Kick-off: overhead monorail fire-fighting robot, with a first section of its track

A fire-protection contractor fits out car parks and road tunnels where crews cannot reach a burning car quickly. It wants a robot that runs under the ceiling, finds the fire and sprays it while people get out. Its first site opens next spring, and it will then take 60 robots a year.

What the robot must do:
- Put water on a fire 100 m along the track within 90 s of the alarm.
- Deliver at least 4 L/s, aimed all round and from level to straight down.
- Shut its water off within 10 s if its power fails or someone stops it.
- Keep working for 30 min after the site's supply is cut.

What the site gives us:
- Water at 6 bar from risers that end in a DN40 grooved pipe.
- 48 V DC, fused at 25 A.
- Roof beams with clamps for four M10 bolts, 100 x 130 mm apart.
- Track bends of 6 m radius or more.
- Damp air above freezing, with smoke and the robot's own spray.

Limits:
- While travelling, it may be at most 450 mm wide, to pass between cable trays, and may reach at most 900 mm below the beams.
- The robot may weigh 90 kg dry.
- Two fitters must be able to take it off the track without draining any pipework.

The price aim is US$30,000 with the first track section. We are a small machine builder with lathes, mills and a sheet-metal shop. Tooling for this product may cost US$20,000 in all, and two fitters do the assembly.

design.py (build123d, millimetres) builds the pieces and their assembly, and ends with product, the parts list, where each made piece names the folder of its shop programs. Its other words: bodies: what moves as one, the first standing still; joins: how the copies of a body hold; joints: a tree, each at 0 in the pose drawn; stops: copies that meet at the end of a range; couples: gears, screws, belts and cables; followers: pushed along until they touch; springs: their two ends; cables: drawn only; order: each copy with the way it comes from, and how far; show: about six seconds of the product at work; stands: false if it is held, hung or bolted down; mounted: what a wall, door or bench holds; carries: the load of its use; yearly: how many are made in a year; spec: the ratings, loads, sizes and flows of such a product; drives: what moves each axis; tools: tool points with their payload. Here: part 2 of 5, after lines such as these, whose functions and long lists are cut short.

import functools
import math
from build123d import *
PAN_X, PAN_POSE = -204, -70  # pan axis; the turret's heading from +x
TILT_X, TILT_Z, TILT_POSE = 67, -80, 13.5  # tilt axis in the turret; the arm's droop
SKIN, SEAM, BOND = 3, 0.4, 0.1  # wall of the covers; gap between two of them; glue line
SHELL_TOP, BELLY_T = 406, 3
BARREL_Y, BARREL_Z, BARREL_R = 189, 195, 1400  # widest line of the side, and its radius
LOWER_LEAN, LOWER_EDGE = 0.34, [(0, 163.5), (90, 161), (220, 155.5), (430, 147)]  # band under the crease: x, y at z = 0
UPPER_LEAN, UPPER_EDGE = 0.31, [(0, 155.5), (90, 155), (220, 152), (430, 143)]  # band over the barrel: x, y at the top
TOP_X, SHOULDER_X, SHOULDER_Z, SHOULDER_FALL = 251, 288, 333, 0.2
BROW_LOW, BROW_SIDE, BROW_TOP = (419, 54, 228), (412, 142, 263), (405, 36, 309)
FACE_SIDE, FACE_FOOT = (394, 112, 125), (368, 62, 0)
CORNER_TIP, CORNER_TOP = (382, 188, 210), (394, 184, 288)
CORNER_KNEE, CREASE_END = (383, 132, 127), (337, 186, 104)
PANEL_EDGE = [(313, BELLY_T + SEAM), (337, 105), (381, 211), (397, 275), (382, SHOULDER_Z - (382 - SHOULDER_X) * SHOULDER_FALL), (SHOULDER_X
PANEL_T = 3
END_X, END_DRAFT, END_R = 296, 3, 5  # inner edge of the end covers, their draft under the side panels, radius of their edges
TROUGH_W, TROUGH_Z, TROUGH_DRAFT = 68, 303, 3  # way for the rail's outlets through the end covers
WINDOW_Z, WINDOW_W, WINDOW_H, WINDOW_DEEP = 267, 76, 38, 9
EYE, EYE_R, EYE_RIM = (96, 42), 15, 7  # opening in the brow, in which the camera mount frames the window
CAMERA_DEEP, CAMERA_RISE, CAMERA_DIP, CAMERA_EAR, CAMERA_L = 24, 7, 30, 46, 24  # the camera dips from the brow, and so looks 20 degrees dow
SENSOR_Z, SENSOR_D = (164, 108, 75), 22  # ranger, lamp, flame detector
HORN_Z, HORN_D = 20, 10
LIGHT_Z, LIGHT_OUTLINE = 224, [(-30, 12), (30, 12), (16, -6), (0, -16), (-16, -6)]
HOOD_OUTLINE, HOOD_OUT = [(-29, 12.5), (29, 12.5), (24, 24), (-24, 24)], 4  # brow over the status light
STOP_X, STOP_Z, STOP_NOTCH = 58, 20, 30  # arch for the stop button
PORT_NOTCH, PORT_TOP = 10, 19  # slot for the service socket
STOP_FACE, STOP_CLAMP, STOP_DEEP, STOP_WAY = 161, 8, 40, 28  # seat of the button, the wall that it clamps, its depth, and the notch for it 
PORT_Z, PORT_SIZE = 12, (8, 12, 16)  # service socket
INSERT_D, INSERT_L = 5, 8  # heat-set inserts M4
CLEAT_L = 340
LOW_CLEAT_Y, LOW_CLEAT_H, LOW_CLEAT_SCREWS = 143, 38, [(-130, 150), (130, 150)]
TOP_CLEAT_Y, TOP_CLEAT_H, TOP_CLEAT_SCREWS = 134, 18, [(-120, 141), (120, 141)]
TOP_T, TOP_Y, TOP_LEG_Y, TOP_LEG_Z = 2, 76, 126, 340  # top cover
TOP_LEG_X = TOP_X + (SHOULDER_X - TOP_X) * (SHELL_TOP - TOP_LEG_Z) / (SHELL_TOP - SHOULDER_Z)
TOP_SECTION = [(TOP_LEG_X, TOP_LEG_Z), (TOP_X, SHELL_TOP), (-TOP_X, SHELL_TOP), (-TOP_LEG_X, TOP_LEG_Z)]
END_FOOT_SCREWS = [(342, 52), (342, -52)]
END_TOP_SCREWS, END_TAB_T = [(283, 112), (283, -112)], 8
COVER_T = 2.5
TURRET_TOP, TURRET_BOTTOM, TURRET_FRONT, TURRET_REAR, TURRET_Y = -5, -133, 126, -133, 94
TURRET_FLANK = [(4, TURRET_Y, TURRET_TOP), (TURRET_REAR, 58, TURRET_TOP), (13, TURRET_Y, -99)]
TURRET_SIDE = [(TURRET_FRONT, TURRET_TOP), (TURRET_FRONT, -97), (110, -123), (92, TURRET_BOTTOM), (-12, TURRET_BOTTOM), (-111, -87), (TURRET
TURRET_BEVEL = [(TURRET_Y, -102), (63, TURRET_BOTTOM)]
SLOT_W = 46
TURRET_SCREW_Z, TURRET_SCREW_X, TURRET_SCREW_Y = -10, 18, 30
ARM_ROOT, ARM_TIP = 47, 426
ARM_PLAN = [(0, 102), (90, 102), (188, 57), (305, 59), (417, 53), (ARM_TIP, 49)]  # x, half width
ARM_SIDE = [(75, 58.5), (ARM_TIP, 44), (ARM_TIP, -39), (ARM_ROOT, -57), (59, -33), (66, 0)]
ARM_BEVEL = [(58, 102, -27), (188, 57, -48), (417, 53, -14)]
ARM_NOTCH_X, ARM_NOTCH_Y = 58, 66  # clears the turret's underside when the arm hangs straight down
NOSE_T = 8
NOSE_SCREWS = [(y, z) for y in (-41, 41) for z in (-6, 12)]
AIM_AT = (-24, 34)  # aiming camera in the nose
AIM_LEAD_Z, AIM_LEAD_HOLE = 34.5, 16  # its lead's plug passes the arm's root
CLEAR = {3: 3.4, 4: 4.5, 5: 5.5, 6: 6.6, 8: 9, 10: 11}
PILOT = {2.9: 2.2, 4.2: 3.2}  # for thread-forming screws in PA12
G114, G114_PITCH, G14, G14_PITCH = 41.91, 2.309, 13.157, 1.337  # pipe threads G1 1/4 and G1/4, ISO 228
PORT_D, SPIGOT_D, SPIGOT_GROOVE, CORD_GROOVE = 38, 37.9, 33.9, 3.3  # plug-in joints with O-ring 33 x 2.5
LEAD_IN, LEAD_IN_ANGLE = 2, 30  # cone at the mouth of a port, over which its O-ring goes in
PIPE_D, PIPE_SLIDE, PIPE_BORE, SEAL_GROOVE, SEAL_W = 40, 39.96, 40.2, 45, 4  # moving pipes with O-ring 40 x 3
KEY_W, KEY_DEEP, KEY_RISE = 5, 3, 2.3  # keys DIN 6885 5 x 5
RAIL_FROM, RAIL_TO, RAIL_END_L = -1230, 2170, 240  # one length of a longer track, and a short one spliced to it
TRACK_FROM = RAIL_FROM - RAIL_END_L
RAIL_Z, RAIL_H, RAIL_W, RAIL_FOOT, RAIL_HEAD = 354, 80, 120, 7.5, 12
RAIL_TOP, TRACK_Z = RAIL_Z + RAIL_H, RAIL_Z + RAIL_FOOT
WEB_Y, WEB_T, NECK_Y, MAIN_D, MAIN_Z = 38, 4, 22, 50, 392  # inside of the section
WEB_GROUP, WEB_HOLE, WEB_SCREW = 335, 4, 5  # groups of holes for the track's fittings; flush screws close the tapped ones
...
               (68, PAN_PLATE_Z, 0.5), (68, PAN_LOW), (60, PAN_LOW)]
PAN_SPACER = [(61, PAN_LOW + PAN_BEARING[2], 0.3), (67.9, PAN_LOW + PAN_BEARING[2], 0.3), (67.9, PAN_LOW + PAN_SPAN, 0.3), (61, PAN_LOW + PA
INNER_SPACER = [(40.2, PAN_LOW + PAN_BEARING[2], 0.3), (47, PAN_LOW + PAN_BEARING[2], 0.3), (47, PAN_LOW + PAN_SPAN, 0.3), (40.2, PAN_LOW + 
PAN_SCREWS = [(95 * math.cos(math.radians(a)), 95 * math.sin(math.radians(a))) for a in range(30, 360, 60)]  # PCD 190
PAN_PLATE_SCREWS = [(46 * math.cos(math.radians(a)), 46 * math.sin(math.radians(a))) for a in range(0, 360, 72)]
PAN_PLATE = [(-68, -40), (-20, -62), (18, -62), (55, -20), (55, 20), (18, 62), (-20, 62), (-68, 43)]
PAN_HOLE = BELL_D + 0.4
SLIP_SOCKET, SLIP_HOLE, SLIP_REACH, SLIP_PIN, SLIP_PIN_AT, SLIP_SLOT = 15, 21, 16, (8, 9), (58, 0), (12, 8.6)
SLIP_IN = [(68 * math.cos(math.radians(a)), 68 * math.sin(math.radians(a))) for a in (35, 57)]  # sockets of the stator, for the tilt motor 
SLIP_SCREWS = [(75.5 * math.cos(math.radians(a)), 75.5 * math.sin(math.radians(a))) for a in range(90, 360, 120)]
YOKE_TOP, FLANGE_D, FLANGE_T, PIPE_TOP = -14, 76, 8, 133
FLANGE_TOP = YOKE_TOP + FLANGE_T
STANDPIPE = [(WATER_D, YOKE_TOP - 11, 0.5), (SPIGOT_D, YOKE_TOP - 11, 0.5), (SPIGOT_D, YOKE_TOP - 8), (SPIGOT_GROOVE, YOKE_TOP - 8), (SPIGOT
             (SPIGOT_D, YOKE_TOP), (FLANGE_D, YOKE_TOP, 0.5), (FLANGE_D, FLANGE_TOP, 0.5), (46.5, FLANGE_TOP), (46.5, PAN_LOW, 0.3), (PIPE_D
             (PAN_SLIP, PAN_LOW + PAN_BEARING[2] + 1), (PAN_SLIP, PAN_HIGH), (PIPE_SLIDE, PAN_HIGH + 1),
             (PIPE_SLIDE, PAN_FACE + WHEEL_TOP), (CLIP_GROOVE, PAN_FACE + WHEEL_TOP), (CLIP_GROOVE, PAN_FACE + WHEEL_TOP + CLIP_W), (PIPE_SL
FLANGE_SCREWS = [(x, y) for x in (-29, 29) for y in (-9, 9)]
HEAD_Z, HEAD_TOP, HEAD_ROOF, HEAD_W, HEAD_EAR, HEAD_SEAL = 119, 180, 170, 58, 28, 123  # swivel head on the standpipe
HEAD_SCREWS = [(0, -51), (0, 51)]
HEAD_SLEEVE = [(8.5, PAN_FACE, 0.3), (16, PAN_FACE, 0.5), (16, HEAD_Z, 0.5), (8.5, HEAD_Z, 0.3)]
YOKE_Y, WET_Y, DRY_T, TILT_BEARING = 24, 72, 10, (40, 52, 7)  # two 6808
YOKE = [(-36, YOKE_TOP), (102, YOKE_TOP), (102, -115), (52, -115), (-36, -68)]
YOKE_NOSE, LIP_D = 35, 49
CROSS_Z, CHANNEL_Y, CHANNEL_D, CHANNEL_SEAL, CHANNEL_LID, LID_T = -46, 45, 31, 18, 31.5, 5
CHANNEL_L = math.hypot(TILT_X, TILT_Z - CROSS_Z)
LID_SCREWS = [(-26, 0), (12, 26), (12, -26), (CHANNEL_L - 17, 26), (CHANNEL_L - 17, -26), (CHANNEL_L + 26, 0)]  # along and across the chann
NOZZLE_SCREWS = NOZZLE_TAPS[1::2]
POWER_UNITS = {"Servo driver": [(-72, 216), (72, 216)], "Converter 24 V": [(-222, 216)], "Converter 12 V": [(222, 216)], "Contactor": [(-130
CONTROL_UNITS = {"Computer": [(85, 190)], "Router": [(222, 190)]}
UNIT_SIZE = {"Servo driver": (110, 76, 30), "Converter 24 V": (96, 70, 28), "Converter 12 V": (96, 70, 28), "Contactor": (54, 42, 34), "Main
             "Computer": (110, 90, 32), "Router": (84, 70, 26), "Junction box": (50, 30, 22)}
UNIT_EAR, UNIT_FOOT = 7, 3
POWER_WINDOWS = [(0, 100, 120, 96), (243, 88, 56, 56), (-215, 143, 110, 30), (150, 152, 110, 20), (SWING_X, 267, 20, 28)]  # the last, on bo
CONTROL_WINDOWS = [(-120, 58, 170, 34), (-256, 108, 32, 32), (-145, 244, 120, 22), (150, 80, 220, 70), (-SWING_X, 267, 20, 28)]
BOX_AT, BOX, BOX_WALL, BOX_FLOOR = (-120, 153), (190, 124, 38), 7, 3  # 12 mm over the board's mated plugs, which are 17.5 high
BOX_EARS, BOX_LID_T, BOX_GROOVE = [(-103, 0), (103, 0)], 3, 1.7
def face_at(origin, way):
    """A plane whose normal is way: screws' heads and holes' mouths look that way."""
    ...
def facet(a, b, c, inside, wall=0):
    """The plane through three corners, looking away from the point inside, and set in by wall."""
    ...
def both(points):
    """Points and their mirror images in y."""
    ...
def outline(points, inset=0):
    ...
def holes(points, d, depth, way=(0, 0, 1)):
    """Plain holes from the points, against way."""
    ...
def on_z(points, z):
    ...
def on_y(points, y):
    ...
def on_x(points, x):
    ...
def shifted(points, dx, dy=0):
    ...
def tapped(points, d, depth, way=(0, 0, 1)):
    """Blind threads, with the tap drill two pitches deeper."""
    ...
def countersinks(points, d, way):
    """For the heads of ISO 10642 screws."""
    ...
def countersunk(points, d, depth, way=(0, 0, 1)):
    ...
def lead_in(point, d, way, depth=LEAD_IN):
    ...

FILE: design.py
def chamfered_holes(points, d, depth, way):
    """Ports in the rail, with a chamfer for their O-rings."""
    holes(points, d, depth, way)
    with Locations(*[face_at(p, way) for p in points]):
        Cone(d / 2, d / 2 + PORT_CHAMFER, PORT_CHAMFER, align=(Align.CENTER, Align.CENTER, Align.MAX), mode=Mode.SUBTRACT)


def insert_holes(points, way):
    holes(points, INSERT_D, INSERT_L + 3, way)


def arc_slot(radius, start, angle, width):
    with BuildSketch() as slot:
        SlotArc(CenterArc((0, 0), radius, start, angle, mode=Mode.PRIVATE), width)
    return slot.sketch


def corners(profile):
    """The radii and heights round a turned half section, with its chamfers cut."""
    points = []
    for before, (d, z, *cut), after in zip(profile[-1:] + profile[:-1], profile, profile[1:] + profile[:1]):
        here = Vector(d / 2, z)
        ways = [(Vector(other[0] / 2, other[1]) - here).normalized() for other in (before, after)]
        points += [here + way * cut[0] for way in ways] if cut else [here]
    return [(p.X, p.Y) for p in points]


def half_section(profile):
    return Plane.XZ * outline(corners(profile))


def turned(profile, hexagon=None):
    """A plain piece of revolution about z, if need be out of hexagon bar."""
    with BuildPart() as piece:
        revolve(half_section(profile), Axis.Z)
        if hexagon:
            with BuildSketch():
                RegularPolygon(hexagon / 2, 6, major_radius=False)
            extrude(amount=500, both=True, mode=Mode.INTERSECT)
    return piece.part


def rounded(points, radius):
    with BuildSketch() as sketch:
        add(outline(points))
        fillet(sketch.vertices(), radius)
    return sketch.sketch


def windows(places, radius=8):
    with BuildSketch() as sketch:
        for x, y, length, width in places:
            with Locations((x, y)):
                RectangleRounded(length, width, radius)
    return sketch.sketch


def folded(points, thickness, radius):
    """The section of a bent sheet whose outside follows the points; the metal lies to their left."""
    ways = [(Vector(b) - Vector(a)).normalized() for a, b in zip(points, points[1:])]
    lefts = [Vector(-w.Y, w.X) for w in ways]
    inner = [Vector(p) + (a + b) * (thickness / (1 + a.dot(b))) for p, a, b in zip(points, lefts[:1] + lefts, lefts + lefts[-1:])]
    with BuildSketch() as sketch:
        add(outline(points + [(p.X, p.Y) for p in inner[::-1]]))
        for outside, inside, a, b in zip(points[1:], inner[1:], ways, ways[1:]):
            radii = (radius + thickness, radius) if a.cross(b).Z > 0 else (radius, radius + thickness)
            for corner, r in zip((outside, inside), radii):
                fillet(sketch.vertices().sort_by_distance(corner)[0], r)
    return sketch.sketch


def keyway(z, width, length, floor):
    """A round-ended keyway along z, in the +x side of a shaft."""
    with BuildSketch() as slot:
        SlotOverall(length, width, rotation=90)
    return Plane((floor, 0, z), x_dir=(0, 1, 0), z_dir=(1, 0, 0)) * slot.sketch


def ring_flat(z):
    """For an encoder ring's set screw, on the +x side of a pipe."""
    return Plane((RING_FLAT, 0, z), x_dir=(0, 1, 0), z_dir=(1, 0, 0)) * windows([(0, 0, 18, 7)], 3)


def hub_keyway(bore, width, rise):
    return outline([(0, -width / 2), (bore / 2 + rise, -width / 2), (bore / 2 + rise, width / 2), (0, width / 2)])


def toothed(teeth, pitch_d):
    """A 20 degree involute wheel with a gap on +x."""
    pressure = math.radians(20)
    r, base = pitch_d / 2, pitch_d / 2 * math.cos(pressure)
    form = math.hypot(base, max(r * math.sin(pressure) - MODULE / math.sin(pressure), 0))
    involute = lambda at: math.tan(math.acos(base / at)) - math.acos(base / at)
    gap = lambda at: math.pi / 2 / teeth + BACKLASH / pitch_d + involute(at) - involute(r)
    point = lambda at, angle: (at * math.cos(angle), at * math.sin(angle))
    step, flank_radii = 2 * math.pi / teeth, (form, r, r + MODULE)
    with BuildSketch() as wheel:
        with BuildLine():
            for a in [k * step for k in range(teeth)]:
                ThreePointArc(point(form, a - gap(form)), point(r - 1.25 * MODULE, a), point(form, a + gap(form)))
                ThreePointArc(*[point(at, a + gap(at)) for at in flank_radii])
                Line(point(r + MODULE, a + gap(r + MODULE)), point(r + MODULE, a + step - gap(r + MODULE)))
                ThreePointArc(*[point(at, a + step - gap(at)) for at in flank_radii[::-1]])
        make_face()
    return wheel.sketch


ON_BASE = (Align.CENTER, Align.CENTER, Align.MIN)
UP, DOWN, LEFT, RIGHT, NEAR, FAR = (0, 0, 1), (0, 0, -1), (-1, 0, 0), (1, 0, 0), (0, -1, 0), (0, 1, 0)


# ======== Covers

def leaning_band(edge, z, lean, wall):
    """A prism on the plan curve edge at height z, whose flank leans by lean a millimetre of height."""
    inset = wall * math.hypot(1, lean)
    curve = [(-x, y - inset) for x, y in edge[:0:-1]] + [(x, y - inset) for x, y in edge]
    with BuildPart() as band:
        with BuildSketch(Plane.XY.offset(z)):
            with BuildLine():
                Spline(*curve)
                Polyline(curve[-1], (curve[-1][0], -200), (curve[0][0], -200), curve[0])
            make_face()
        extrude(amount=500, dir=(0, lean, 1), both=True)
    return band.part


@functools.cache
def flank(wall=0, draft=0):
    """All that lies between the middle plane and the +y side of the shell, set in by wall. With draft it narrows from END_X on."""
    slope = math.tan(math.radians(draft))
    with BuildPart() as side:
        with BuildSketch(Plane.YZ.offset(-425)):
            with Locations(Location((BARREL_Y - BARREL_R + slope * (END_X + 425), BARREL_Z), 180)):
                Circle(BARREL_R - wall)
            with Locations((-10, -60)):
                Rectangle(BARREL_Y + 60, SHELL_TOP + 120, align=Align.MIN, mode=Mode.INTERSECT)
        extrude(amount=850, dir=(1, -slope, 0))
        split(bisect_by=Plane.XZ, keep=Keep.BOTTOM)
        add(leaning_band(LOWER_EDGE, 0, LOWER_LEAN, wall), mode=Mode.INTERSECT)
        add(leaning_band(UPPER_EDGE, SHELL_TOP, -UPPER_LEAN, wall), mode=Mode.INTERSECT)
    return side.part


def end_facets(wall=0):
    """The flat facets of the +x end, on its +y half: face, brow, cheek, corner, chin, temple and shoulder."""
    across = lambda p: (p[0], -p[1], p[2])
    corners = [(BROW_LOW, across(BROW_LOW), FACE_FOOT), (BROW_LOW, across(BROW_LOW), BROW_TOP), (BROW_LOW, BROW_SIDE, FACE_SIDE),
               (BROW_SIDE, CORNER_KNEE, CORNER_TIP), (FACE_FOOT, CORNER_TIP, CREASE_END), (BROW_TOP, BROW_SIDE, CORNER_TOP),
               ((SHOULDER_X, 0, SHOULDER_Z), (SHOULDER_X, 1, SHOULDER_Z), (SHOULDER_X + 1, 0, SHOULDER_Z - SHOULDER_FALL))]
    return [facet(*three, inside=(0, 0, 200), wall=wall) for three in corners]


@functools.cache
def end_core():
    """The +x end of the shell, set in by the radius of its edges. It runs on past the cover's back and foot."""
    back = END_X - 30
    with BuildPart() as core:
        add(flank(PANEL_T + SEAM + END_R, END_DRAFT))
        split(bisect_by=Plane.YZ.offset(back), keep=Keep.TOP)
        for plane in end_facets(END_R) + [Plane((END_X, 0, -12), z_dir=(0.1, 0, -1))]:
            split(bisect_by=plane, keep=Keep.BOTTOM)
        mirror(about=Plane.XZ)
        spread = lambda x: (x - END_X) * math.tan(math.radians(TROUGH_DRAFT))
        loft([Plane.YZ.offset(x) * windows([(0, TROUGH_Z + 40, TROUGH_W + 2 * (END_R + spread(x)), 80 + 2 * (END_R + spread(x)))], END_R + 4) for x in (back - 1, 430)], ruled=True, mode=Mode.SUBTRACT)
    return core.part


@functools.cache
def shell_end(wall=0):
    """The body of the end cover, or with a wall the room in it."""
    return offset(end_core(), END_R - wall, kind=Kind.ARC, mode=Mode.PRIVATE)


def panel_outline():
    with BuildSketch() as side:
        add(outline(PANEL_EDGE + [(-x, z) for x, z in PANEL_EDGE[::-1]]))
        fillet([v for v in side.vertices() if round(abs(v.X)) == SHOULDER_X], 6)
    return side.sketch


def panel_cutouts():
    with BuildSketch() as cuts:
        with Locations((-STOP_X, 0)):
            SlotCenterToCenter(2 * STOP_Z, STOP_NOTCH, rotation=90)
        SlotOverall(2 * PORT_TOP, PORT_NOTCH, rotation=90)
        with Locations((0, LIGHT_Z)):
            add(light_outline())
    return cuts.sketch


def light_outline(inset=0):
    with BuildSketch() as light:
        add(outline(LIGHT_OUTLINE, inset))
        fillet(light.vertices(), 3.5 - inset)
    return light.sketch


def make_side_panel():
    with BuildPart() as panel:
        add(flank())
        add(flank(PANEL_T), mode=Mode.SUBTRACT)
        extrude(Plane.XZ * panel_outline(), amount=BARREL_Y + 10, both=True, mode=Mode.INTERSECT)
        extrude(Plane.XZ * panel_cutouts(), amount=BARREL_Y + 10, both=True, mode=Mode.SUBTRACT)
    return panel.part


def on_facet(index, z):
    """The plane of the end's face (0) or brow (1), with its origin on the middle line at height z and its x across."""
    plane = end_facets()[index]
    x = plane.origin.X - (z - plane.origin.Z) * plane.z_dir.Z / plane.z_dir.X
    return Plane((x, 0, z), x_dir=(0, 1, 0), z_dir=plane.z_dir)


WINDOW = on_facet(1, WINDOW_Z)
FACE_HOLES = [*[(z, SENSOR_D + 0.5) for z in SENSOR_Z], (HORN_Z, HORN_D)]


def window_outline():
    """As it is seen along x."""
    return Plane.YZ.offset(WINDOW.origin.X + 6) * windows([(0, WINDOW_Z, *EYE)], EYE_R)


def make_end_cover():
    with BuildPart() as cover:
        add(shell_end())
        add(shell_end(SKIN), mode=Mode.SUBTRACT)
        split(bisect_by=Plane.YZ.offset(END_X), keep=Keep.TOP)
        split(bisect_by=Plane.XY.offset(BELLY_T + SEAM), keep=Keep.TOP)
        extrude(window_outline(), amount=18, dir=LEFT, mode=Mode.SUBTRACT)
        for z, d in FACE_HOLES:
            with BuildSketch(on_facet(0, z)):
                Circle(d / 2)
            extrude(amount=-SKIN - 1, mode=Mode.SUBTRACT)
    return cover.part


def make_end_foot():
    """Bonded into the end cover's chin; the belly is screwed to it."""
    with BuildPart() as foot:
        with Locations((END_FOOT_SCREWS[0][0] - 8, 0, BELLY_T)):
            Box(50, 130, 6, align=(Align.MIN, Align.CENTER, Align.MIN))
        with Locations(*[(x - 8, y, BELLY_T) for x, y in END_FOOT_SCREWS]):
            Box(50, 26, 18, align=(Align.MIN, Align.CENTER, Align.MIN))
        add(shell_end(SKIN + BOND), mode=Mode.INTERSECT)
        insert_holes(on_z(END_FOOT_SCREWS, BELLY_T), DOWN)
    return foot.part


def make_end_tab():
    """Bonded under the end cover's shoulder, and screwed onto the main plate."""
    x = END_TOP_SCREWS[0][0]
    side = [(x - 8, PLATE_TOP), (END_X + 10, PLATE_TOP), (END_X + 34, SHOULDER_Z - 18), (END_X + 34, SHOULDER_Z), (END_X, SHOULDER_Z), (END_X, PLATE_TOP + END_TAB_T), (x - 8, PLATE_TOP + END_TAB_T)]
    with BuildPart() as tab:
        extrude(Plane.XZ * outline(side), amount=13, both=True)
        split(bisect_by=end_facets(SKIN + BOND)[-1], keep=Keep.BOTTOM)
        holes([(x, 0, PLATE_TOP + END_TAB_T)], 5.8, END_TAB_T)
    return tab.part


CAMERA_SEAT = Plane((0, CAMERA_RISE, -CAMERA_DEEP), RIGHT, Vector(UP).rotate(Axis.X, CAMERA_DIP))
CAMERA_SCREWS = [(-CAMERA_EAR, 0), (CAMERA_EAR, 0)]


def make_camera_mount():
    """A wedge, bonded behind the brow, whose outside is z = 0. It holds the window and the camera."""
    with BuildPart() as mount:
        extrude(windows([(0, 0, EYE[0] + 2 * EYE_RIM, EYE[1] + 2 * EYE_RIM)]), amount=-2 * CAMERA_DEEP)
        split(bisect_by=CAMERA_SEAT, keep=Keep.TOP)
        add(WINDOW.to_local_coords(shell_end(SKIN + BOND)), mode=Mode.INTERSECT)
        extrude(windows([(0, 0, WINDOW_W, WINDOW_H)], 9), amount=-WINDOW_DEEP, mode=Mode.SUBTRACT)
        extrude(windows([(0, 0, WINDOW_W - 8, WINDOW_H - 8)], 5), amount=-2 * CAMERA_DEEP, mode=Mode.SUBTRACT)
        holes([CAMERA_SEAT.from_local_coords(p) for p in CAMERA_SCREWS], PILOT[4.2], 12, tuple(-CAMERA_SEAT.z_dir))
    return mount.part


def make_low_cleat():
    """Bonded inside the side panel's lower edge; it carries the stop button and the service socket, and its collar stands in the panel's arch."""
    with BuildPart() as cleat:
        with Locations((0, LOW_CLEAT_Y, BELLY_T)):
            Box(CLEAT_L, 50, LOW_CLEAT_H, align=(Align.CENTER, Align.MIN, Align.MIN))
        add(flank(PANEL_T + BOND), mode=Mode.INTERSECT)
        with BuildPart(mode=Mode.PRIVATE) as collar:
            with Locations(face_at((-STOP_X, LOW_CLEAT_Y, STOP_Z), FAR)):
                Cylinder(STOP_NOTCH / 2 - 0.3, 50, align=ON_BASE)
            add(flank(0.5), mode=Mode.INTERSECT)
        add(collar.part)
        holes([(-STOP_X, STOP_FACE + 20, STOP_Z)], STOP_NOTCH - 5, 20, FAR)
        holes([(-STOP_X, LOW_CLEAT_Y, STOP_Z)], STOP_NOTCH, STOP_FACE - STOP_CLAMP - LOW_CLEAT_Y, NEAR)
        holes([(-STOP_X, STOP_FACE, STOP_Z)], 19.4, 20, FAR)
        with Locations((0, LOW_CLEAT_Y, PORT_Z)):
            Box(PORT_SIZE[0] + 0.3, 30, PORT_SIZE[1] + 0.3, align=(Align.CENTER, Align.MIN, Align.CENTER), mode=Mode.SUBTRACT)
        with Locations(*[(x, LOW_CLEAT_Y, BELLY_T + LOW_CLEAT_H) for x in (-125, 125)]):  # lightened ends
            Box(90, 20, 40, mode=Mode.SUBTRACT)
        insert_holes(on_z(LOW_CLEAT_SCREWS, BELLY_T), DOWN)
    return cleat.part


def make_top_cleat():
    with BuildPart() as cleat:
        with Locations((0, TOP_CLEAT_Y, SHELL_TOP - TOP_T)):
            Box(CLEAT_L, 40, TOP_CLEAT_H, align=(Align.CENTER, Align.MIN, Align.MAX))
        add(flank(PANEL_T + BOND), mode=Mode.INTERSECT)
        holes([(0, DRIVE_Y, SHELL_TOP)], DRIVE_D + 14, 30)  # room for the drive wheel
        insert_holes(on_z(TOP_CLEAT_SCREWS, SHELL_TOP - TOP_T), UP)
    return cleat.part


def make_light_lens():
    with BuildPart() as lens:
        extrude(light_outline(0.15), amount=5)
    return lens.part


def make_light_hood():
    """A wedge, bonded on the side panel over the light."""
    low, high = LIGHT_Z + HOOD_OUTLINE[0][1], LIGHT_Z + HOOD_OUTLINE[-1][1]
    with BuildPart() as hood:
        extrude(Plane.XZ.offset(5 - BARREL_Y) * outline(shifted(HOOD_OUTLINE, 0, LIGHT_Z)), amount=5 + HOOD_OUT, dir=FAR)
        split(bisect_by=facet((0, BARREL_Y + HOOD_OUT, low), (1, BARREL_Y + HOOD_OUT, low), (0, BARREL_Y + 1, high), inside=(0, 0, low)), keep=Keep.BOTTOM)
        add(flank(-BOND), mode=Mode.SUBTRACT)
    return hood.part


def make_belly_panel():
    quarter = [(0, LOWER_EDGE[0][1]), *LOWER_EDGE[1:3], (313, 152), FACE_FOOT[:2]]
    half = [(-x, y) for x, y in quarter[:0:-1]] + quarter
    with BuildPart() as belly:
        extrude(outline(half + [(x, -y) for x, y in half[::-1]]), amount=BELLY_T)
        holes([(PAN_X, 0, BELLY_T)], PAN_HOLE + 1, BELLY_T)
        holes([(x, y, BELLY_T) for x, y, _, _ in DECK_WINDOWS], DRAIN_D, BELLY_T)
        holes(on_z(BELLY_SCREWS + both_sides(LOW_CLEAT_SCREWS + END_FOOT_SCREWS), BELLY_T), 4.8, BELLY_T)
    return belly.part


def both_sides(points):
    """Points, and the same turned half round."""
    return points + [(-x, -y) for x, y in points]


def make_top_cover():
    slope = Plane((TOP_X, 0, SHELL_TOP), x_dir=(TOP_LEG_X - TOP_X, 0, TOP_LEG_Z - SHELL_TOP), z_dir=(SHELL_TOP - TOP_LEG_Z, 0, TOP_LEG_X - TOP_X))
    edge = [(x, y - PANEL_T - 1) for x, y in UPPER_EDGE[:3]] + [(TOP_X - 8, UPPER_EDGE[2][1] - PANEL_T - 2)]
    with BuildPart() as cover:
        extrude(Plane.XZ.offset(-TOP_Y) * folded(TOP_SECTION, TOP_T, TOP_T), amount=95, dir=FAR)
        split(bisect_by=Plane.YZ, keep=Keep.TOP)
        extrude(Plane.XY.offset(SHELL_TOP) * outline(edge + [(TOP_X + 1, edge[-1][1]), (TOP_X + 1, 180), (0, 180)]), amount=-8, mode=Mode.SUBTRACT)
        extrude(Plane.XY.offset(SHELL_TOP) * outline([(TOP_X - 8, 0), (300, 0), (300, TOP_LEG_Y), (TOP_X - 8, TOP_LEG_Y)]), amount=-80, mode=Mode.SUBTRACT)
        extrude(slope * outline([(0, edge[-1][1]), (6, edge[-1][1]), (80, edge[-1][1] + 18), (80, 180), (0, 180)]), amount=4, both=True, mode=Mode.SUBTRACT)
        mirror(about=Plane.YZ)
        holes(on_z(POST_AT[:2], SHELL_TOP), CLEAR[5], TOP_T)
        holes(on_z(TOP_CLEAT_SCREWS, SHELL_TOP), 4.8, TOP_T)
    return cover.part


@functools.cache
def turret_body(wall=0):
    side = [(x, z + 2 * wall * (z == TURRET_TOP)) for x, z in TURRET_SIDE]  # the room is open at the top
    with BuildPart() as body:
        extrude(Plane.XZ * outline(side, wall), amount=TURRET_Y - wall, both=True)
        bevel = [(0, *TURRET_BEVEL[0]), (0, *TURRET_BEVEL[1]), (1, *TURRET_BEVEL[1])]
        for three in both(TURRET_FLANK) + both(bevel):
            split(bisect_by=facet(*three, inside=(0, 0, -50), wall=wall), keep=Keep.BOTTOM)
    return body.part


TURRET_SCREWS = [((TURRET_SCREW_X, s * TURRET_Y, TURRET_SCREW_Z), (0, s, 0)) for s in (1, -1)] + [((TURRET_REAR, s * TURRET_SCREW_Y, TURRET_SCREW_Z), (-1, 0, 0)) for s in (1, -1)]


def make_turret_cover():
    with BuildPart() as cover:
        add(turret_body())
        add(turret_body(COVER_T), mode=Mode.SUBTRACT)
        with Locations((TILT_X - SLOT_W / 2, 0, 0)):  # slot for the barrel
            Box(100, SLOT_W, 150, align=(Align.MIN, Align.CENTER, Align.MAX), mode=Mode.SUBTRACT)
        for point, way in TURRET_SCREWS:
            holes([point], 4.5, 2 * COVER_T, way)
    return cover.part


@functools.cache
def arm_body(wall=0):
    reach = lambda points: [(x + 2 * wall * (x == ARM_TIP), v) for x, v in points]  # the room is open at the nose
    notch = [(0, -150), (ARM_NOTCH_X - 40, -ARM_NOTCH_Y - 40), (ARM_NOTCH_X, -ARM_NOTCH_Y), (ARM_NOTCH_X, ARM_NOTCH_Y), (ARM_NOTCH_X - 40, ARM_NOTCH_Y + 40), (0, 150)]
    with BuildPart() as body:
        extrude(outline(reach(ARM_PLAN + [(x, -y) for x, y in ARM_PLAN[::-1]]), wall), amount=70, both=True)
        extrude(Plane.XZ * outline(reach(ARM_SIDE), wall), amount=120, both=True, mode=Mode.INTERSECT)
        for three in both(ARM_BEVEL):
            split(bisect_by=facet(*three, inside=(200, 0, 0), wall=wall), keep=Keep.BOTTOM)
        extrude(outline(notch, -wall), amount=70, both=True, mode=Mode.SUBTRACT)
    return body.part


def make_arm_cover():
    with BuildPart() as cover:
        add(arm_body())
        add(arm_body(COVER_T), mode=Mode.SUBTRACT)
        with BuildPart(mode=Mode.PRIVATE) as bosses:
            with Locations(*[face_at(p, RIGHT) for p in on_x(NOSE_SCREWS, ARM_TIP - 16)]):
                Cylinder(5, 16, align=ON_BASE)
            with Locations(*[(ARM_TIP - 8, y * 1.2, z) for y, z in NOSE_SCREWS]):
                Box(16, 16, 6)
            with Locations(face_at((ARM_ROOT, 0, 0), RIGHT)):  # sleeve that rests on the barrel
                Cylinder(25, 48, align=ON_BASE)
            add(arm_body(), mode=Mode.INTERSECT)
        add(bosses.part)
        holes([(ARM_ROOT, 0, 0)], 42.6, 60, LEFT)
        holes([(ARM_ROOT, 0, AIM_LEAD_Z)], AIM_LEAD_HOLE, 40, LEFT)
        holes(on_x(NOSE_SCREWS, ARM_TIP), PILOT[4.2], 13, RIGHT)
    return cover.part


def make_nose_plate():
    """In the arm's y and z, seen from the front."""
    tip = Plane.YZ.offset(ARM_TIP).to_local_coords(arm_body().faces().sort_by(Axis.X)[-1])
    with BuildPart() as plate:
        with BuildSketch():
            add(tip)
            offset(amount=-1.5, kind=Kind.INTERSECTION)
            fillet(vertices(), 7)
        extrude(amount=NOSE_T, dir=UP)
        holes([(0, 0, NOSE_T)], 50.2, NOSE_T)
        holes(on_z(NOSE_SCREWS + NOZZLE_SCREWS, NOSE_T), CLEAR[4], NOSE_T)
        holes([(*AIM_AT, NOSE_T)], 8, NOSE_T)
    return plate.part


# ======== Rail, hangers and outlet

def rail_section():
    half = [(RAIL_W / 2, RAIL_Z), (RAIL_W / 2, TRACK_Z), (WEB_Y, TRACK_Z), (WEB_Y, RAIL_TOP - RAIL_HEAD), (RAIL_W / 2, RAIL_TOP - RAIL_HEAD), (RAIL_W / 2, RAIL_TOP)]
    with BuildSketch() as voids:
        with Locations(*[(s * (NECK_Y + WEB_Y - WEB_T) / 2, (TRACK_Z + RAIL_TOP - RAIL_HEAD) / 2) for s in (-1, 1)]):
            Rectangle(WEB_Y - WEB_T - NECK_Y, RAIL_H - RAIL_FOOT - RAIL_HEAD)
        with Locations((0, MAIN_Z)):
            Circle(MAIN_D / 2 + WEB_T, mode=Mode.SUBTRACT)
        with Locations((0, MAIN_Z - RIB_Z), (0, MAIN_Z + RIB_Z)):
            Rectangle(RAIL_W, RIB_T, mode=Mode.SUBTRACT)
        fillet(voids.vertices(), 1)
    with BuildSketch() as section:
        add(rounded(half + [(-y, z) for y, z in half[::-1]], 1.5))
        add(voids.sketch, mode=Mode.SUBTRACT)
        with Locations((0, MAIN_Z)):
            Circle(MAIN_D / 2, mode=Mode.SUBTRACT)
    return section.sketch


RAIL_BOLTS = [p for x in HANGER_X for p in shifted(HANGER_BOLTS, x)] + shifted(INLET_SCREWS, INLET_X)


def end_bolts(start, stop):
    return shifted(END_BOLTS, stop) + [(start - x, y) for x, y in END_BOLTS]


def rail_length(start, stop, bar_screws):
    with BuildPart() as rail:
        extrude(Plane.YZ.offset(start) * rail_section(), amount=stop - start, dir=RIGHT)
        holes(on_z(bar_screws, RAIL_Z), 3, RAIL_FOOT, DOWN)
        holes(on_z(end_bolts(start, stop), RAIL_TOP), 8, RAIL_HEAD)
        for x, way in ((start, LEFT), (stop, RIGHT)):
            chamfered_holes([(x, 0, MAIN_Z)], END_BORE, END_DEEP, way)
            tapped(on_x(END_SCREWS, x), 6, 16, way)
    return rail.part


def make_rail():
    with BuildPart() as rail:
        add(rail_length(RAIL_FROM, RAIL_TO, BAR_SCREWS))
        for side in (-1, 1):
            countersunk(on_y(WEB_HOLES, side * WEB_Y), WEB_HOLE, WEB_T, (0, side, 0))
            tapped(on_y(WEB_SCREWS, side * WEB_Y), WEB_SCREW, WEB_TAP, (0, side, 0))
            countersinks(on_y(WEB_SCREWS, side * WEB_Y), WEB_SCREW, (0, side, 0))
        chamfered_holes([(0, 0, RAIL_Z)], PORT_D, MAIN_Z - RAIL_Z - 10, DOWN)
        holes(on_z(STUB_SCREWS, RAIL_Z), 5, RAIL_FOOT, DOWN)
        holes(on_z(shifted(STRIP_SCREWS, STRIP_X, STRIP_Y), RAIL_Z), 3, RAIL_FOOT, DOWN)
        holes([(INLET_X, 0, RAIL_TOP)], INLET_D, RAIL_TOP - MAIN_Z - 10)
        holes(on_z(RAIL_BOLTS, RAIL_TOP), 8, RAIL_HEAD)
    return rail.part


def make_short_rail():
    return rail_length(TRACK_FROM, RAIL_FROM, END_BAR_SCREWS)


def make_speed_strip():
    """Flat bar, seen from below."""
    with BuildPart() as strip:
        Box(*STRIP, align=ON_BASE)
        countersunk(on_z(STRIP_SCREWS, STRIP[2]), 3, STRIP[2])
    return strip.part


def make_rail_nipple():
    """Seals the main across a splice, and keeps the two lengths flush."""
    return turned(RAIL_NIPPLE)


def make_splice_plate():
    return hanger_plate(SPLICE, end_bolts(0, 0), CLEAR[8])


BUFFER_AT = [(-BUFFER_Y, WHEEL_Z), (BUFFER_Y, WHEEL_Z)]


def make_end_stop():
    """Bolted on the rail's head; its buffers meet the load wheels. It comes off without opening the main."""
    with BuildPart() as stop:
        extrude(Plane.XZ * folded(END_STOP_SECTION, END_STOP_T, END_STOP_R), amount=END_STOP_W / 2, both=True)
        holes(on_z(END_BOLTS, RAIL_TOP + END_STOP_T), CLEAR[8], END_STOP_T)
        holes(on_x(BUFFER_AT, END_STOP_X), 8, END_STOP_T, LEFT)
    return stop.part


def make_end_plate():
    """In the rail's y and z. It holds the plug against the water."""
    with BuildPart() as plate:
        extrude(windows([(0, RAIL_Z + RAIL_H / 2, END_PLATE_W, RAIL_H)], 4), amount=END_PLATE_T)
        holes(on_z(END_SCREWS + [(0, MAIN_Z)], END_PLATE_T), CLEAR[6], END_PLATE_T)
    return plate.part


def make_rail_plug():
    with BuildPart() as plug:
        revolve(half_section(PLUG), Axis.Z)
        tapped([(0, 0, 0)], 6, 16, DOWN)
    return plug.part


def hanger_plate(size, bolts, d):
    with BuildPart() as plate:
        extrude(windows([(0, 0, *size)], 6), amount=HANGER_T)
        holes(on_z(bolts, HANGER_T), d, HANGER_T)
    return plate.part


PAD_BOLTS = shifted(HANGER_BOLTS[2:], -PAD_X)


def make_hanger_pad():
    with BuildPart() as pad:
        Box(*PAD, align=ON_BASE)
        holes(on_z(PAD_BOLTS, PAD[2]), CLEAR[8], PAD[2])
    return pad.part


def make_hanger_foot():
    return hanger_plate(HANGER_FOOT, HANGER_BOLTS, CLEAR[8])


def make_hanger_head():
    return hanger_plate(HANGER_HEAD, HANGER_ANCHORS, CLEAR[10])

def make_hanger_post():
    """Slotted channel 41 x 41, its back on y = 0."""
    with BuildPart() as post:
        extrude(folded(STRUT_SECTION, STRUT_T, STRUT_T), amount=STRUT_L, dir=UP)
        for plane, across, reach in ((Plane.XZ, 0, STRUT_T + 1), (Plane.YZ, 25, STRUT)):
            with BuildSketch(plane):
                with Locations((across, STRUT_L / 2)):
                    with GridLocations(0, STRUT_PITCH, 1, 4):
                        SlotOverall(*STRUT_SLOT, rotation=90)
            extrude(amount=reach, both=True, mode=Mode.SUBTRACT)
    return post.part


def make_hanger_shoe():
    width, height, thickness = SHOE
    with BuildPart() as shoe:
        extrude(windows([(0, height / 2, width, height)], 1), amount=thickness)
        holes(on_z(SHOE_HOLES, thickness), STRUT_SLOT[1], thickness)
    return shoe.part


def make_outlet_stub():
    with BuildPart() as stub:
        revolve(half_section(STUB), Axis.Z)
        countersunk(on_z(STUB_SCREWS, STUB_FLANGE), 5, RAIL_Z - STUB_FLANGE, DOWN)
        for side in (-1, 1):
            holes([(0, side * STUB_D / 2, LOCK_Z)], LOCK_PIN, STUB_D / 2 - LOCK_ROOT, (0, side, 0))
            with Locations(face_at((0, side * LOCK_ROOT, LOCK_Z), (0, -side, 0))):  # the drill's point
                Cone(LOCK_PIN / 2 - 0.1, 0, 0.29 * LOCK_PIN, align=ON_BASE, mode=Mode.SUBTRACT)
    return stub.part


def make_poppet():
    return turned(POPPET)


def make_poppet_cap():
    return turned(POPPET_CAP)


SPIDER = [(STEM_D, 0, 0.3), (SPIDER_D - 0.08, 0, 0.4), (SPIDER_D - 0.08, SPIDER_T, 0.4), (STEM_D, SPIDER_T, 0.3)]


def spider_windows():
    with BuildSketch() as ways:
        Circle(SPIDER_RIM / 2)
        Circle(SPIDER_HUB / 2, mode=Mode.SUBTRACT)
        Rectangle(SPIDER_D, SPIDER_SPOKE, mode=Mode.SUBTRACT)
        fillet(ways.vertices(), 2.6)
    return ways.sketch


def make_spider():
    """Guides the poppet's stem in the stub, and carries the pusher in the socket and the baffle in the nozzle."""
    with BuildPart() as spider:
        revolve(half_section(SPIDER), Axis.Z)
        extrude(spider_windows(), amount=SPIDER_T, dir=UP, mode=Mode.SUBTRACT)
    return spider.part


def coil(sizes):
    outer, inner = sizes["outer"], sizes["outer"] - 2 * sizes["wire"]
    return turned([(inner, 0), (outer, 0), (outer, sizes["fitted_length"]), (inner, sizes["fitted_length"])])


def make_poppet_spring():
    return coil(POPPET_SPRING)


def make_pinch_spring():
    return coil(PINCH_SPRING)


# ======== Frame

PLATE_TAPS = {4: RIDER_SCREWS, 5: both_sides(shifted(PIVOT_SCREWS, BOGIE_X) + END_TOP_SCREWS), 6: POST_AT, 8: both_sides(shifted(KEEPER_AT, -BOGIE_X))}
SWING_PINS = [(SWING_X, DRIVE_Y), (SWING_X, -DRIVE_Y)]
DECK_TAPS = {4: BELLY_SCREWS + STEPPER_SCREWS, 5: STRAP_SCREWS, 6: SIDE_LOW_SCREWS + DOCK_SCREWS + BATTERY_STOPS + [ROD_AT] + shifted(PAN_SCREWS, PAN_X)}


def make_main_plate():
    swing = 2 * SWING_X * math.sin(math.radians(SWING_OPEN))
    with BuildPart() as plate:
        with BuildSketch(Plane.XY.offset(PLATE_Z)):
            RectangleRounded(*PLATE_SIZE, 10)
            with BuildSketch(mode=Mode.SUBTRACT) as well:  # dock gears and travel gearboxes
                Circle(50)
                with Locations(TWIST_AT):
                    Circle(21)
                RectangleRounded(SERVO_W + 10, 2 * (DRIVE_Y + SERVO_W / 2 + 8), 5)
                fillet([v for v in well.vertices() if abs(v.Y) < 60], 4)
            add(windows([(-140, 0, 80, 130)], 12), mode=Mode.SUBTRACT)
            with Locations(*[(-SWING_X, side * (DRIVE_Y + (swing - SWING_CLOSE) / 2)) for side in (-1, 1)]):  # limit the swing plates
                RectangleRounded(23, SPRING_POST_AF + swing + SWING_CLOSE + 0.8, 3, mode=Mode.SUBTRACT)
        extrude(amount=PLATE_T)
        holes(on_z(both_sides([(BOGIE_X, 0)]), PLATE_TOP), PIVOT_HOLE, PLATE_T)
        holes(on_z(SWING_PINS, PLATE_TOP), 20.2, PLATE_T)
        holes(on_z(RIDER_HOLES, PLATE_TOP), GROMMET_HOLE, PLATE_T)
        holes(on_z(SIDE_TOP_SCREWS + [ROD_AT], PLATE_TOP), CLEAR[6], PLATE_T)
        for d, points in PLATE_TAPS.items():
            holes(on_z(points, PLATE_TOP), d, PLATE_T)
    return plate.part


def make_deck():
    with BuildPart() as deck:
        with BuildSketch(Plane.XY.offset(BELLY_T)):
            RectangleRounded(*DECK_SIZE, 20)
            add(windows(DECK_WINDOWS, 12), mode=Mode.SUBTRACT)
            add(windows([(x, y, STOP_WAY, 2 * STOP_WAY) for x, y in both_sides([(-STOP_X, DECK_SIZE[1] / 2)])]), mode=Mode.SUBTRACT)
        extrude(amount=DECK_T)
        holes([(PAN_X, 0, DECK_TOP)], PAN_HOLE, DECK_T)
        holes([(0, 0, DECK_TOP)], DOCK_PILOT + 0.2, DECK_T)
        for d, points in DECK_TAPS.items():
            holes(on_z(points, DECK_TOP), d, DECK_T)
    return deck.part


def unit_screws(units):
    return [(x + s * (UNIT_SIZE[name][0] / 2 + UNIT_EAR), z) for name, places in units.items() for x, z in places for s in (-1, 1)]


POWER_TAPS, CONTROL_TAPS = unit_screws(POWER_UNITS), unit_screws(CONTROL_UNITS) + shifted(BOX_EARS, *BOX_AT)


def frame_side(openings, taps):
    back = SIDE_R + SIDE_T + 2  # the web stands back from the bends between the tabs
    with BuildPart() as side:
        extrude(Plane.YZ * folded(SIDE_SECTION, SIDE_T, SIDE_R), amount=SIDE_L / 2, both=True)
        for tabs, z in ((SIDE_LOW_TABS, DECK_TOP), (SIDE_TOP_TABS, PLATE_Z)):
            ends = [-SIDE_L / 2, *[x for tab in tabs for x in tab], SIDE_L / 2]
            for start, stop in zip(ends[::2], ends[1::2]):
                if stop > start:
                    with Locations(((start + stop) / 2, SIDE_Y, z)):
                        Box(stop - start, 80, 2 * back, mode=Mode.SUBTRACT)
        extrude(Plane.XZ.offset(-SIDE_Y) * windows(openings + [(-STOP_X, STOP_Z, STOP_WAY, STOP_WAY)]), amount=SIDE_T, dir=NEAR, mode=Mode.SUBTRACT)
        holes(on_y(TIE_HOLES, SIDE_Y), TIE_HOLE, SIDE_T, FAR)
        holes(on_z(SIDE_LOW_SCREWS[:4], DECK_TOP), 7, SIDE_T, DOWN)
        holes(on_z(SIDE_TOP_SCREWS[:4], PLATE_Z), CLINCH_HOLE, SIDE_T)
        holes(on_y(taps, SIDE_Y), 4, SIDE_T, FAR)
    return side.part


def make_power_side():
    return frame_side(POWER_WINDOWS, POWER_TAPS)


def make_control_side():
    return frame_side(CONTROL_WINDOWS, CONTROL_TAPS)


def make_battery_strap():
    with BuildPart() as strap:
        extrude(Plane.YZ * folded(STRAP_SECTION, STRAP_T, STRAP_T), amount=STRAP_W / 2, both=True)
        holes(on_z(STRAP_HOLES, DECK_TOP + STRAP_T), 6, STRAP_T)
    return strap.part


def make_battery_stop():
    return turned(BATTERY_STOP)


def make_cover_post():
    with BuildPart() as post:
        add(turned(POST, POST_AF))
        tapped([(0, 0, SHELL_TOP - TOP_T)], 5, 12)
    return post.part


# ======== Bogies and travel drive

GUIDE_SCREWS = [(GUIDE_X + x, GUIDE_Z + GUIDE_H / 2) for x in (-GUIDE_SCREW, GUIDE_SCREW)]


def make_bogie_frame():
    y = BOGIE_Y + BOGIE_T
    with BuildPart() as frame:
        extrude(Plane.YZ * folded(BOGIE_SECTION, BOGIE_T, BOGIE_R), amount=130, both=True)
        with BuildSketch(Plane.XZ) as cheek:
            add(outline(BOGIE_CHEEK))
            fillet([v for v in cheek.vertices() if v.Y > BOGIE_Z + 1], 4)
            add(windows([BOGIE_WINDOW]), mode=Mode.SUBTRACT)
        extrude(amount=y, both=True, mode=Mode.INTERSECT)
        holes([(0, 0, PIVOT_HEAD)], 20.2, BOGIE_T)
        extrude(Plane.XY.offset(BOGIE_Z) * windows([(84, 0, 54, 70)]), amount=BOGIE_T, mode=Mode.SUBTRACT)
        holes(on_z(KEEPER_AT, PIVOT_HEAD), KEEPER_HOLE, BOGIE_T)
        holes([(0, y, WHEEL_Z)], 12.2, 2 * y, FAR)
        holes(on_y(GUIDE_SCREWS, y), CLEAR[6], 2 * y, FAR)
    return frame.part


def make_wheel_axle():
    return turned(AXLE, AXLE_AF)


def make_guide_block():
    """Carries two guide rollers. It reaches over the rail's flange, so it is the anti-drop hook too."""
    with BuildPart() as block:
        with Locations((0, GUIDE_Y, GUIDE_Z)):
            Box(GUIDE_L, BOGIE_Y - GUIDE_Y, GUIDE_H, align=(Align.CENTER, Align.MIN, Align.MIN))
        holes([(x - GUIDE_X, ROLLER_Y, GUIDE_Z + GUIDE_H) for x in ROLLER_X], 8, GUIDE_H)
        tapped(on_y(shifted(GUIDE_SCREWS, -GUIDE_X), BOGIE_Y), 6, 16, FAR)
    return block.part


def make_bogie_pivot():
    with BuildPart() as pivot:
        add(turned(PIVOT, PIVOT_AF))
        holes([(0, 10, PIVOT_PIN_Z)], PIVOT_PIN, 20, FAR)
    return pivot.part


def make_keeper():
    return turned(KEEPER)


def make_pivot_spacer():
    return turned(PIVOT_SPACER)


def make_pivot_cup():
    with BuildPart() as cup:
        revolve(half_section(PIVOT_CUP), Axis.Z)
        holes(on_z(PIVOT_SCREWS, PLATE_Z), CLEAR[5], 30)
    return cup.part


def make_swing_plate():
    with BuildPart() as plate:
        extrude(Plane.XY.offset(SWING_Z) * rounded(SWING, 10), amount=SWING_T)
        holes([(0, 0, SWING_TOP)], SERVO_PILOT, SWING_T)
        holes(on_z(SERVO_SCREWS, SWING_TOP), CLEAR[5], SWING_T)
        holes([(SWING_X, 0, SWING_TOP)], BOSS_SPIGOT + 0.3, SWING_T)
        holes([(-SWING_X, 0, SWING_TOP)], SWING_POST_HOLE, SWING_T)
    return plate.part


def make_swing_boss():
    return turned(SWING_BOSS)


def make_swing_pin():
    with BuildPart() as pin:
        add(turned(SWING_PIN, PIVOT_AF))
        tapped([(0, 0, PIN_TOP)], 8, 17)
    return pin.part


def make_spring_post():
    with BuildPart() as post:
        add(turned(SPRING_POST, SPRING_POST_AF))
        holes([(0, SPRING_POST_AF / 2, SPRING_Z)], CLEAR[6], SPRING_POST_AF, FAR)
    return post.part


def make_drive_housing():
    with BuildPart() as housing:
        revolve(half_section(DRIVE_HOUSING), Axis.Z)
        holes(on_z(SERVO_SCREWS, SWING_TOP + 8), CLEAR[5], 8)
    return housing.part


SHAFT_KEYWAYS = [(WHEEL_KEY_Z, 6, WHEEL_KEY_L, 6.5), (SHAFT_LOW + 8, KEY_W, 40, 6)]  # for the wheel; open, for the gearbox's key


def make_drive_shaft():
    with BuildPart() as shaft:
        revolve(half_section(DRIVE_SHAFT), Axis.Z)
        for sizes in SHAFT_KEYWAYS:
            extrude(keyway(*sizes), amount=10, mode=Mode.SUBTRACT)
        tapped([(0, 0, HUB_TOP - 0.5)], 8, 17)
    return shaft.part


# ======== Dock and waterway

def make_dock_cylinder():
    with BuildPart() as cylinder:
        revolve(half_section(DOCK_CYLINDER), Axis.Z)
        holes([(-BLOCK_R, 0, PIPE_Z)], PORT_D + 10, BLOCK_R - PORT_FACE, LEFT)
        holes([(-BLOCK_R, 0, PIPE_Z)], PORT_D, BLOCK_R - 4, LEFT)
        lead_in((-PORT_FACE, 0, PIPE_Z), PORT_D, LEFT)
        holes(on_z(DOCK_SCREWS, DECK_TOP + 10), CLEAR[6], 10)
    return cylinder.part


SOCKET_KEYWAY = (SOCKET_KEY_Z, KEY_W, SOCKET_KEY_L, PIPE_D / 2 - KEY_DEEP)


def make_socket():
    with BuildPart() as socket:
        revolve(half_section(SOCKET), Axis.Z)
        for start in (90, 270):  # bayonet slots, each with its way in
            extrude(Plane.XY.offset(LOCK_FLOOR) * arc_slot(LOCK_PATH, start, DOCK_TURN, LOCK_CUTTER), amount=LOCK_SLOT, dir=UP, mode=Mode.SUBTRACT)
        entry = [(LOCK_ENTRY / 2, LOCK_Z), (LOCK_ENTRY / 2, SOCKET_TOP - LOCK_FLARE), (LOCK_ENTRY / 2 + LOCK_FLARE, SOCKET_TOP)]
        extrude(Plane.YZ * outline(entry + [(-y, z) for y, z in entry[::-1]]), amount=40, both=True, mode=Mode.SUBTRACT)
        extrude(keyway(*SOCKET_KEYWAY), amount=5, mode=Mode.SUBTRACT)
    return socket.part


def make_pusher():
    return turned(PUSHER)


HOME_WAY = arc_slot(HOME_R, 0, DOCK_TURN, HOME_SLOT)


def make_socket_gear():
    with BuildPart() as gear:
        revolve(half_section(SOCKET_GEAR), Axis.Z)
        extrude(toothed(GEAR_TEETH, MODULE * GEAR_TEETH), amount=SOCKET_HEAD + 1, dir=UP, mode=Mode.INTERSECT)
        extrude(hub_keyway(PIPE_D, KEY_W, KEY_RISE), amount=SOCKET_HEAD + 1, mode=Mode.SUBTRACT)
        extrude(HOME_WAY, amount=SOCKET_HEAD + 1, dir=UP, mode=Mode.SUBTRACT)
    return gear.part


def make_twist_pinion():
    with BuildPart() as pinion:
        revolve(half_section(PINION), Axis.Z)
        extrude(toothed(PINION_TEETH, MODULE * PINION_TEETH), amount=SOCKET_HEAD + 1, dir=UP, mode=Mode.INTERSECT)
        extrude(hub_keyway(MOTOR_SHAFT, MOTOR_KEY, MOTOR_KEY_RISE), amount=SOCKET_HEAD + 1, mode=Mode.SUBTRACT)
        holes([(-9, 0, PINION_SCREW_Z)], 4, 7, LEFT)  # its set screw only keeps it from sliding
    return pinion.part


TWIST_SCREWS = shifted(MOTOR_SCREWS, *TWIST_AT)


def make_lift_plate():
    with BuildPart() as plate:
        extrude(Plane.XY.offset(LIFT_Z) * rounded(LIFT_PLATE, 14), amount=LIFT_T)
        for at, d in (((0, 0), LIFT_BUSH[1]), (ROD_AT, SLEEVE_THREAD), ((HOME_R, 0), HOME_PIN[0]), (STEPPER_AT, 12), (TWIST_AT, MOTOR_BOSS + 0.1)):
            holes([(*at, LIFT_TOP)], d, LIFT_T)
        holes([(*TWIST_AT, LIFT_Z)], MOTOR_D + 0.6, TWIST_FACE - LIFT_Z, DOWN)
        holes(on_z(TWIST_SCREWS, LIFT_TOP), CLEAR[3], LIFT_T)
        holes(on_z(NUT_SCREWS, LIFT_TOP), CLEAR[4], LIFT_T)
    return plate.part


def make_guide_sleeve():
    return turned(SLEEVE, SLEEVE_AF)


def make_guide_rod():
    with BuildPart() as rod:
        add(turned(ROD, ROD_AF))
        tapped([(0, 0, ROD_TOP)], 6, 15)
    return rod.part


def make_valve_nipple():
    return turned(NIPPLE, NIPPLE_AF)


def head_outline():
    with BuildSketch() as foot:
        RectangleRounded(2 * HEAD_FACE, HEAD_W, 4)
        SlotCenterToCenter(2 * HEAD_SCREWS[1][1], 24, rotation=90)
        fillet([v for v in foot.vertices() if abs(v.X) < 13 and abs(v.Y) < HEAD_W / 2 + 1], 9)
    return foot.sketch


def make_swivel_head():
    with BuildPart() as head:
        extrude(Plane.XY.offset(HEAD_Z) * head_outline(), amount=HEAD_EAR, dir=UP)
        extrude(Plane.XY.offset(HEAD_Z) * windows([(0, 0, 2 * HEAD_FACE, HEAD_W)], 4), amount=HEAD_TOP - HEAD_Z)
        holes([(0, 0, HEAD_ROOF)], PIPE_BORE, HEAD_ROOF - HEAD_Z)
        holes([(0, 0, HEAD_SEAL + SEAL_W)], SEAL_GROOVE, SEAL_W)
        holes([(HEAD_FACE, 0, PIPE_Z)], HEAD_RELIEF, HEAD_FACE - PORT_FACE, RIGHT)
        holes([(HEAD_FACE, 0, PIPE_Z)], PORT_D, HEAD_FACE - 4, RIGHT)
        lead_in((PORT_FACE, 0, PIPE_Z), PORT_D, RIGHT)
        holes([(0, 0, HEAD_TOP)], G14, HEAD_TOP - HEAD_ROOF)  # G1/4 for the pressure sensor
        holes(on_z(HEAD_SCREWS, HEAD_Z + HEAD_EAR), 8.4, HEAD_EAR)
        holes([(HEAD_SET_X, 0, HEAD_TOP)], 5, 14)  # its set screw keeps the valve upright
    return head.part


def make_pipe_tie():
    """Holds dock cylinder and swivel head together against the 680 N with which the water drives them off the valve's nipples."""
    legs = lambda r, y, x: outline([(0, -r), (0, r), (x, y), (x, -y)])
    with BuildPart() as tie:
        with BuildSketch(Plane.XY.offset(HEAD_Z + HEAD_EAR)) as plan:
            Circle(TIE_R)
            add(legs(TIE_R, TIE_FOOT[1], PAN_X - 12))
            Circle(BLOCK_R, mode=Mode.SUBTRACT)
            add(legs(BLOCK_R, TIE_FOOT[0], PAN_X - 12), mode=Mode.SUBTRACT)
            fillet(plan.vertices().group_by(Axis.X)[0], 5)
        extrude(amount=TIE_T, dir=UP)
        holes(on_z(shifted(HEAD_SCREWS, PAN_X), HEAD_Z + HEAD_EAR + TIE_T), CLEAR[8], TIE_T)
    return tie.part


def make_head_sleeve():
    return turned(HEAD_SLEEVE)


# ======== Worm drive

WORM_ROOT, WORM_GAP = WORM_D / 2 - 1.25 * MODULE, 1.1  # root radius, and the groove's width there
KEYWAY_RELIEF = (9.25, 0, KEYWAY_END)  # the blind keyway runs out in a cross hole


def make_worm():
    """Case-hardened, with ground journals and polished flanks."""
    top, turns = WORM_ROOT + 3.6, range(-3, 3)
    mouth = WORM_GAP / 2 + (top - WORM_ROOT) * math.tan(math.radians(20))
    groove = Plane.XZ * outline([(WORM_ROOT, -WORM_GAP / 2), (top, -mouth), (top, mouth), (WORM_ROOT, WORM_GAP / 2)])
    turn = sweep(groove, Helix(WORM_LEAD, WORM_LEAD, WORM_D / 2), is_frenet=True)
    with BuildPart() as worm:
        revolve(half_section(WORM), Axis.Z)
        for k in turns:
            add(Pos(0, 0, k * WORM_LEAD) * turn, mode=Mode.SUBTRACT)
        extrude(Plane.XY.offset(KEYWAY_END) * hub_keyway(MOTOR_SHAFT, MOTOR_KEY, MOTOR_KEY_RISE), amount=WORM_END - KEYWAY_END, mode=Mode.SUBTRACT)
        holes([KEYWAY_RELIEF], MOTOR_KEY + 0.5, 6.5, RIGHT)
    return worm.part


CASE_MOUTH, CASE_END_SCREWS = (-WORM_END, WORM_Y, WORM_H), shifted(MOTOR_PLATE_SCREWS, WORM_Y, WORM_H)

def make_worm_case():
    with BuildPart() as case:
        extrude(rounded(CASE, 3), amount=CASE_H, dir=UP)
        with Locations((-WORM_END, CASE_STEP, 0)):  # the motor plate's seat
            Box(10, CASE_Y, CASE_H, align=(Align.MAX, Align.MIN, Align.MIN), mode=Mode.SUBTRACT)
        holes([(0, 0, 0)], CASE_ROOM, CASE_ROOF, DOWN)
        add(ring(*CASE_GROOVE), mode=Mode.SUBTRACT)
        holes([(0, 0, CASE_H)], CASE_HOLE, CASE_H)
        holes([(0, 0, CASE_H)], *SHAFT_SEAL[1:])
        lead_in((0, 0, CASE_H), SHAFT_SEAL[1], UP, LEAD_IN / 2)
        holes([CASE_MOUTH], WORM_BEARING[1], WORM_END + WORM_TAIL, LEFT)
        holes([CASE_MOUTH], 22, WORM_END + WORM_TAIL + 2, LEFT)
        holes(on_z(CASE_SCREWS, CASE_H), CLEAR[5], CASE_H)
        holes(on_z(CASE_DOWELS, 0), CASE_DOWEL[0], DOWEL_OUT + 1, DOWN)
        tapped(on_z(READER_SCREWS, CASE_H), 3, 8)
        tapped(on_x(CASE_END_SCREWS, -WORM_END), 3, 7, LEFT)
    return case.part


def make_motor_plate():
    """The motor sits on its top; its underside holds the worm's bearing."""
    with BuildPart() as plate:
        extrude(windows([(0, 0, MOTOR_PLATE_W, MOTOR_PLATE_W)], 3), amount=MOTOR_PLATE_T)
        holes([(0, 0, MOTOR_PLATE_T)], 19.8, MOTOR_PLATE_T)
        holes([(0, 0, MOTOR_PLATE_T)], MOTOR_BOSS + 0.1, 2.7)
        holes(on_z(MOTOR_PLATE_SCREWS, MOTOR_PLATE_T), CLEAR[3], MOTOR_PLATE_T)
        countersunk(on_z(MOTOR_SCREWS, 0), 3, MOTOR_PLATE_T, DOWN)
    return plate.part


# ======== Pan and tilt

def make_pan_housing():
    with BuildPart() as housing:
        revolve(half_section(PAN_HOUSING), Axis.Z)
        for d, top in ((SLIP_D, SLIP_TOP), (BELL_ROOM, SLIP_TOP - BELL_PILOT)):
            add(Pos(0, 0, BELL_LOW) * ring(BELL_NECK, d, top - BELL_LOW), mode=Mode.SUBTRACT)
        holes(on_z(SLIP_IN, BELL_TOP), SLIP_HOLE, BELL_TOP - SLIP_TOP)
        holes(on_z(SLIP_SCREWS, BELL_TOP), CLEAR[4], BELL_TOP - SLIP_TOP)
        holes(on_z(PAN_SCREWS, PAN_FOOT), CLEAR[6], PAN_FOOT - DECK_TOP)
        tapped(on_z(PAN_PLATE_SCREWS, PAN_PLATE_Z), 5, 14)
    return housing.part


def make_pan_spacer():
    return turned(PAN_SPACER)


def make_inner_spacer():
    return turned(INNER_SPACER)


PAN_CASE_SCREWS, PAN_CASE_DOWELS = [(-y, x) for x, y in CASE_SCREWS], [(-y, x) for x, y in CASE_DOWELS]


def make_pan_plate():
    with BuildPart() as plate:
        extrude(Plane.XY.offset(PAN_PLATE_Z) * rounded(PAN_PLATE, 10), amount=PAN_PLATE_T)
        holes([(0, 0, PAN_HIGH)], PAN_BEARING[1], PAN_PLATE_T)
        holes([(0, 0, PAN_FACE)], 60, PAN_PLATE_T)
        countersunk(on_z(PAN_PLATE_SCREWS, PAN_FACE), 5, PAN_PLATE_T)
        holes(on_z(PAN_CASE_SCREWS, PAN_FACE), 5, PAN_PLATE_T)
        holes(on_z(PAN_CASE_DOWELS, PAN_FACE), CASE_DOWEL[0], PAN_PLATE_T)
        holes(on_z(HEAD_SCREWS, PAN_FACE), 8, PAN_PLATE_T)
    return plate.part


STANDPIPE_KEYWAY = (PAN_FACE + WORM_KEY_Z, KEY_W, WORM_KEY_L, PIPE_D / 2 - KEY_DEEP)


def make_standpipe():
    with BuildPart() as pipe:
        revolve(half_section(STANDPIPE), Axis.Z)
        countersunk(on_z(FLANGE_SCREWS, FLANGE_TOP), 5, FLANGE_T)
        extrude(keyway(*STANDPIPE_KEYWAY), amount=5, mode=Mode.SUBTRACT)
        extrude(ring_flat(PAN_FACE + RING_SCREW_Z), amount=1, mode=Mode.SUBTRACT)
    return pipe.part


def yoke_outline():
    with BuildSketch() as side:
        add(outline(YOKE))
        fillet(side.vertices().sort_by_distance(YOKE[2])[0], YOKE_NOSE)
        fillet(side.vertices().sort_by_distance(YOKE[3])[0], 20)
    return side.sketch


def channel_outline(radius):
    """In the channel's own plane: from the cross bore at the origin to the tilt axis."""
    with BuildSketch() as way:
        with Locations((CHANNEL_L / 2, 0)):
            SlotCenterToCenter(CHANNEL_L, 2 * radius)
    return way.sketch


CHANNEL = Plane((0, WET_Y, CROSS_Z), x_dir=(TILT_X, 0, TILT_Z - CROSS_Z), z_dir=FAR)
LID_POINTS = [tuple(CHANNEL.from_local_coords(p)) for p in LID_SCREWS]
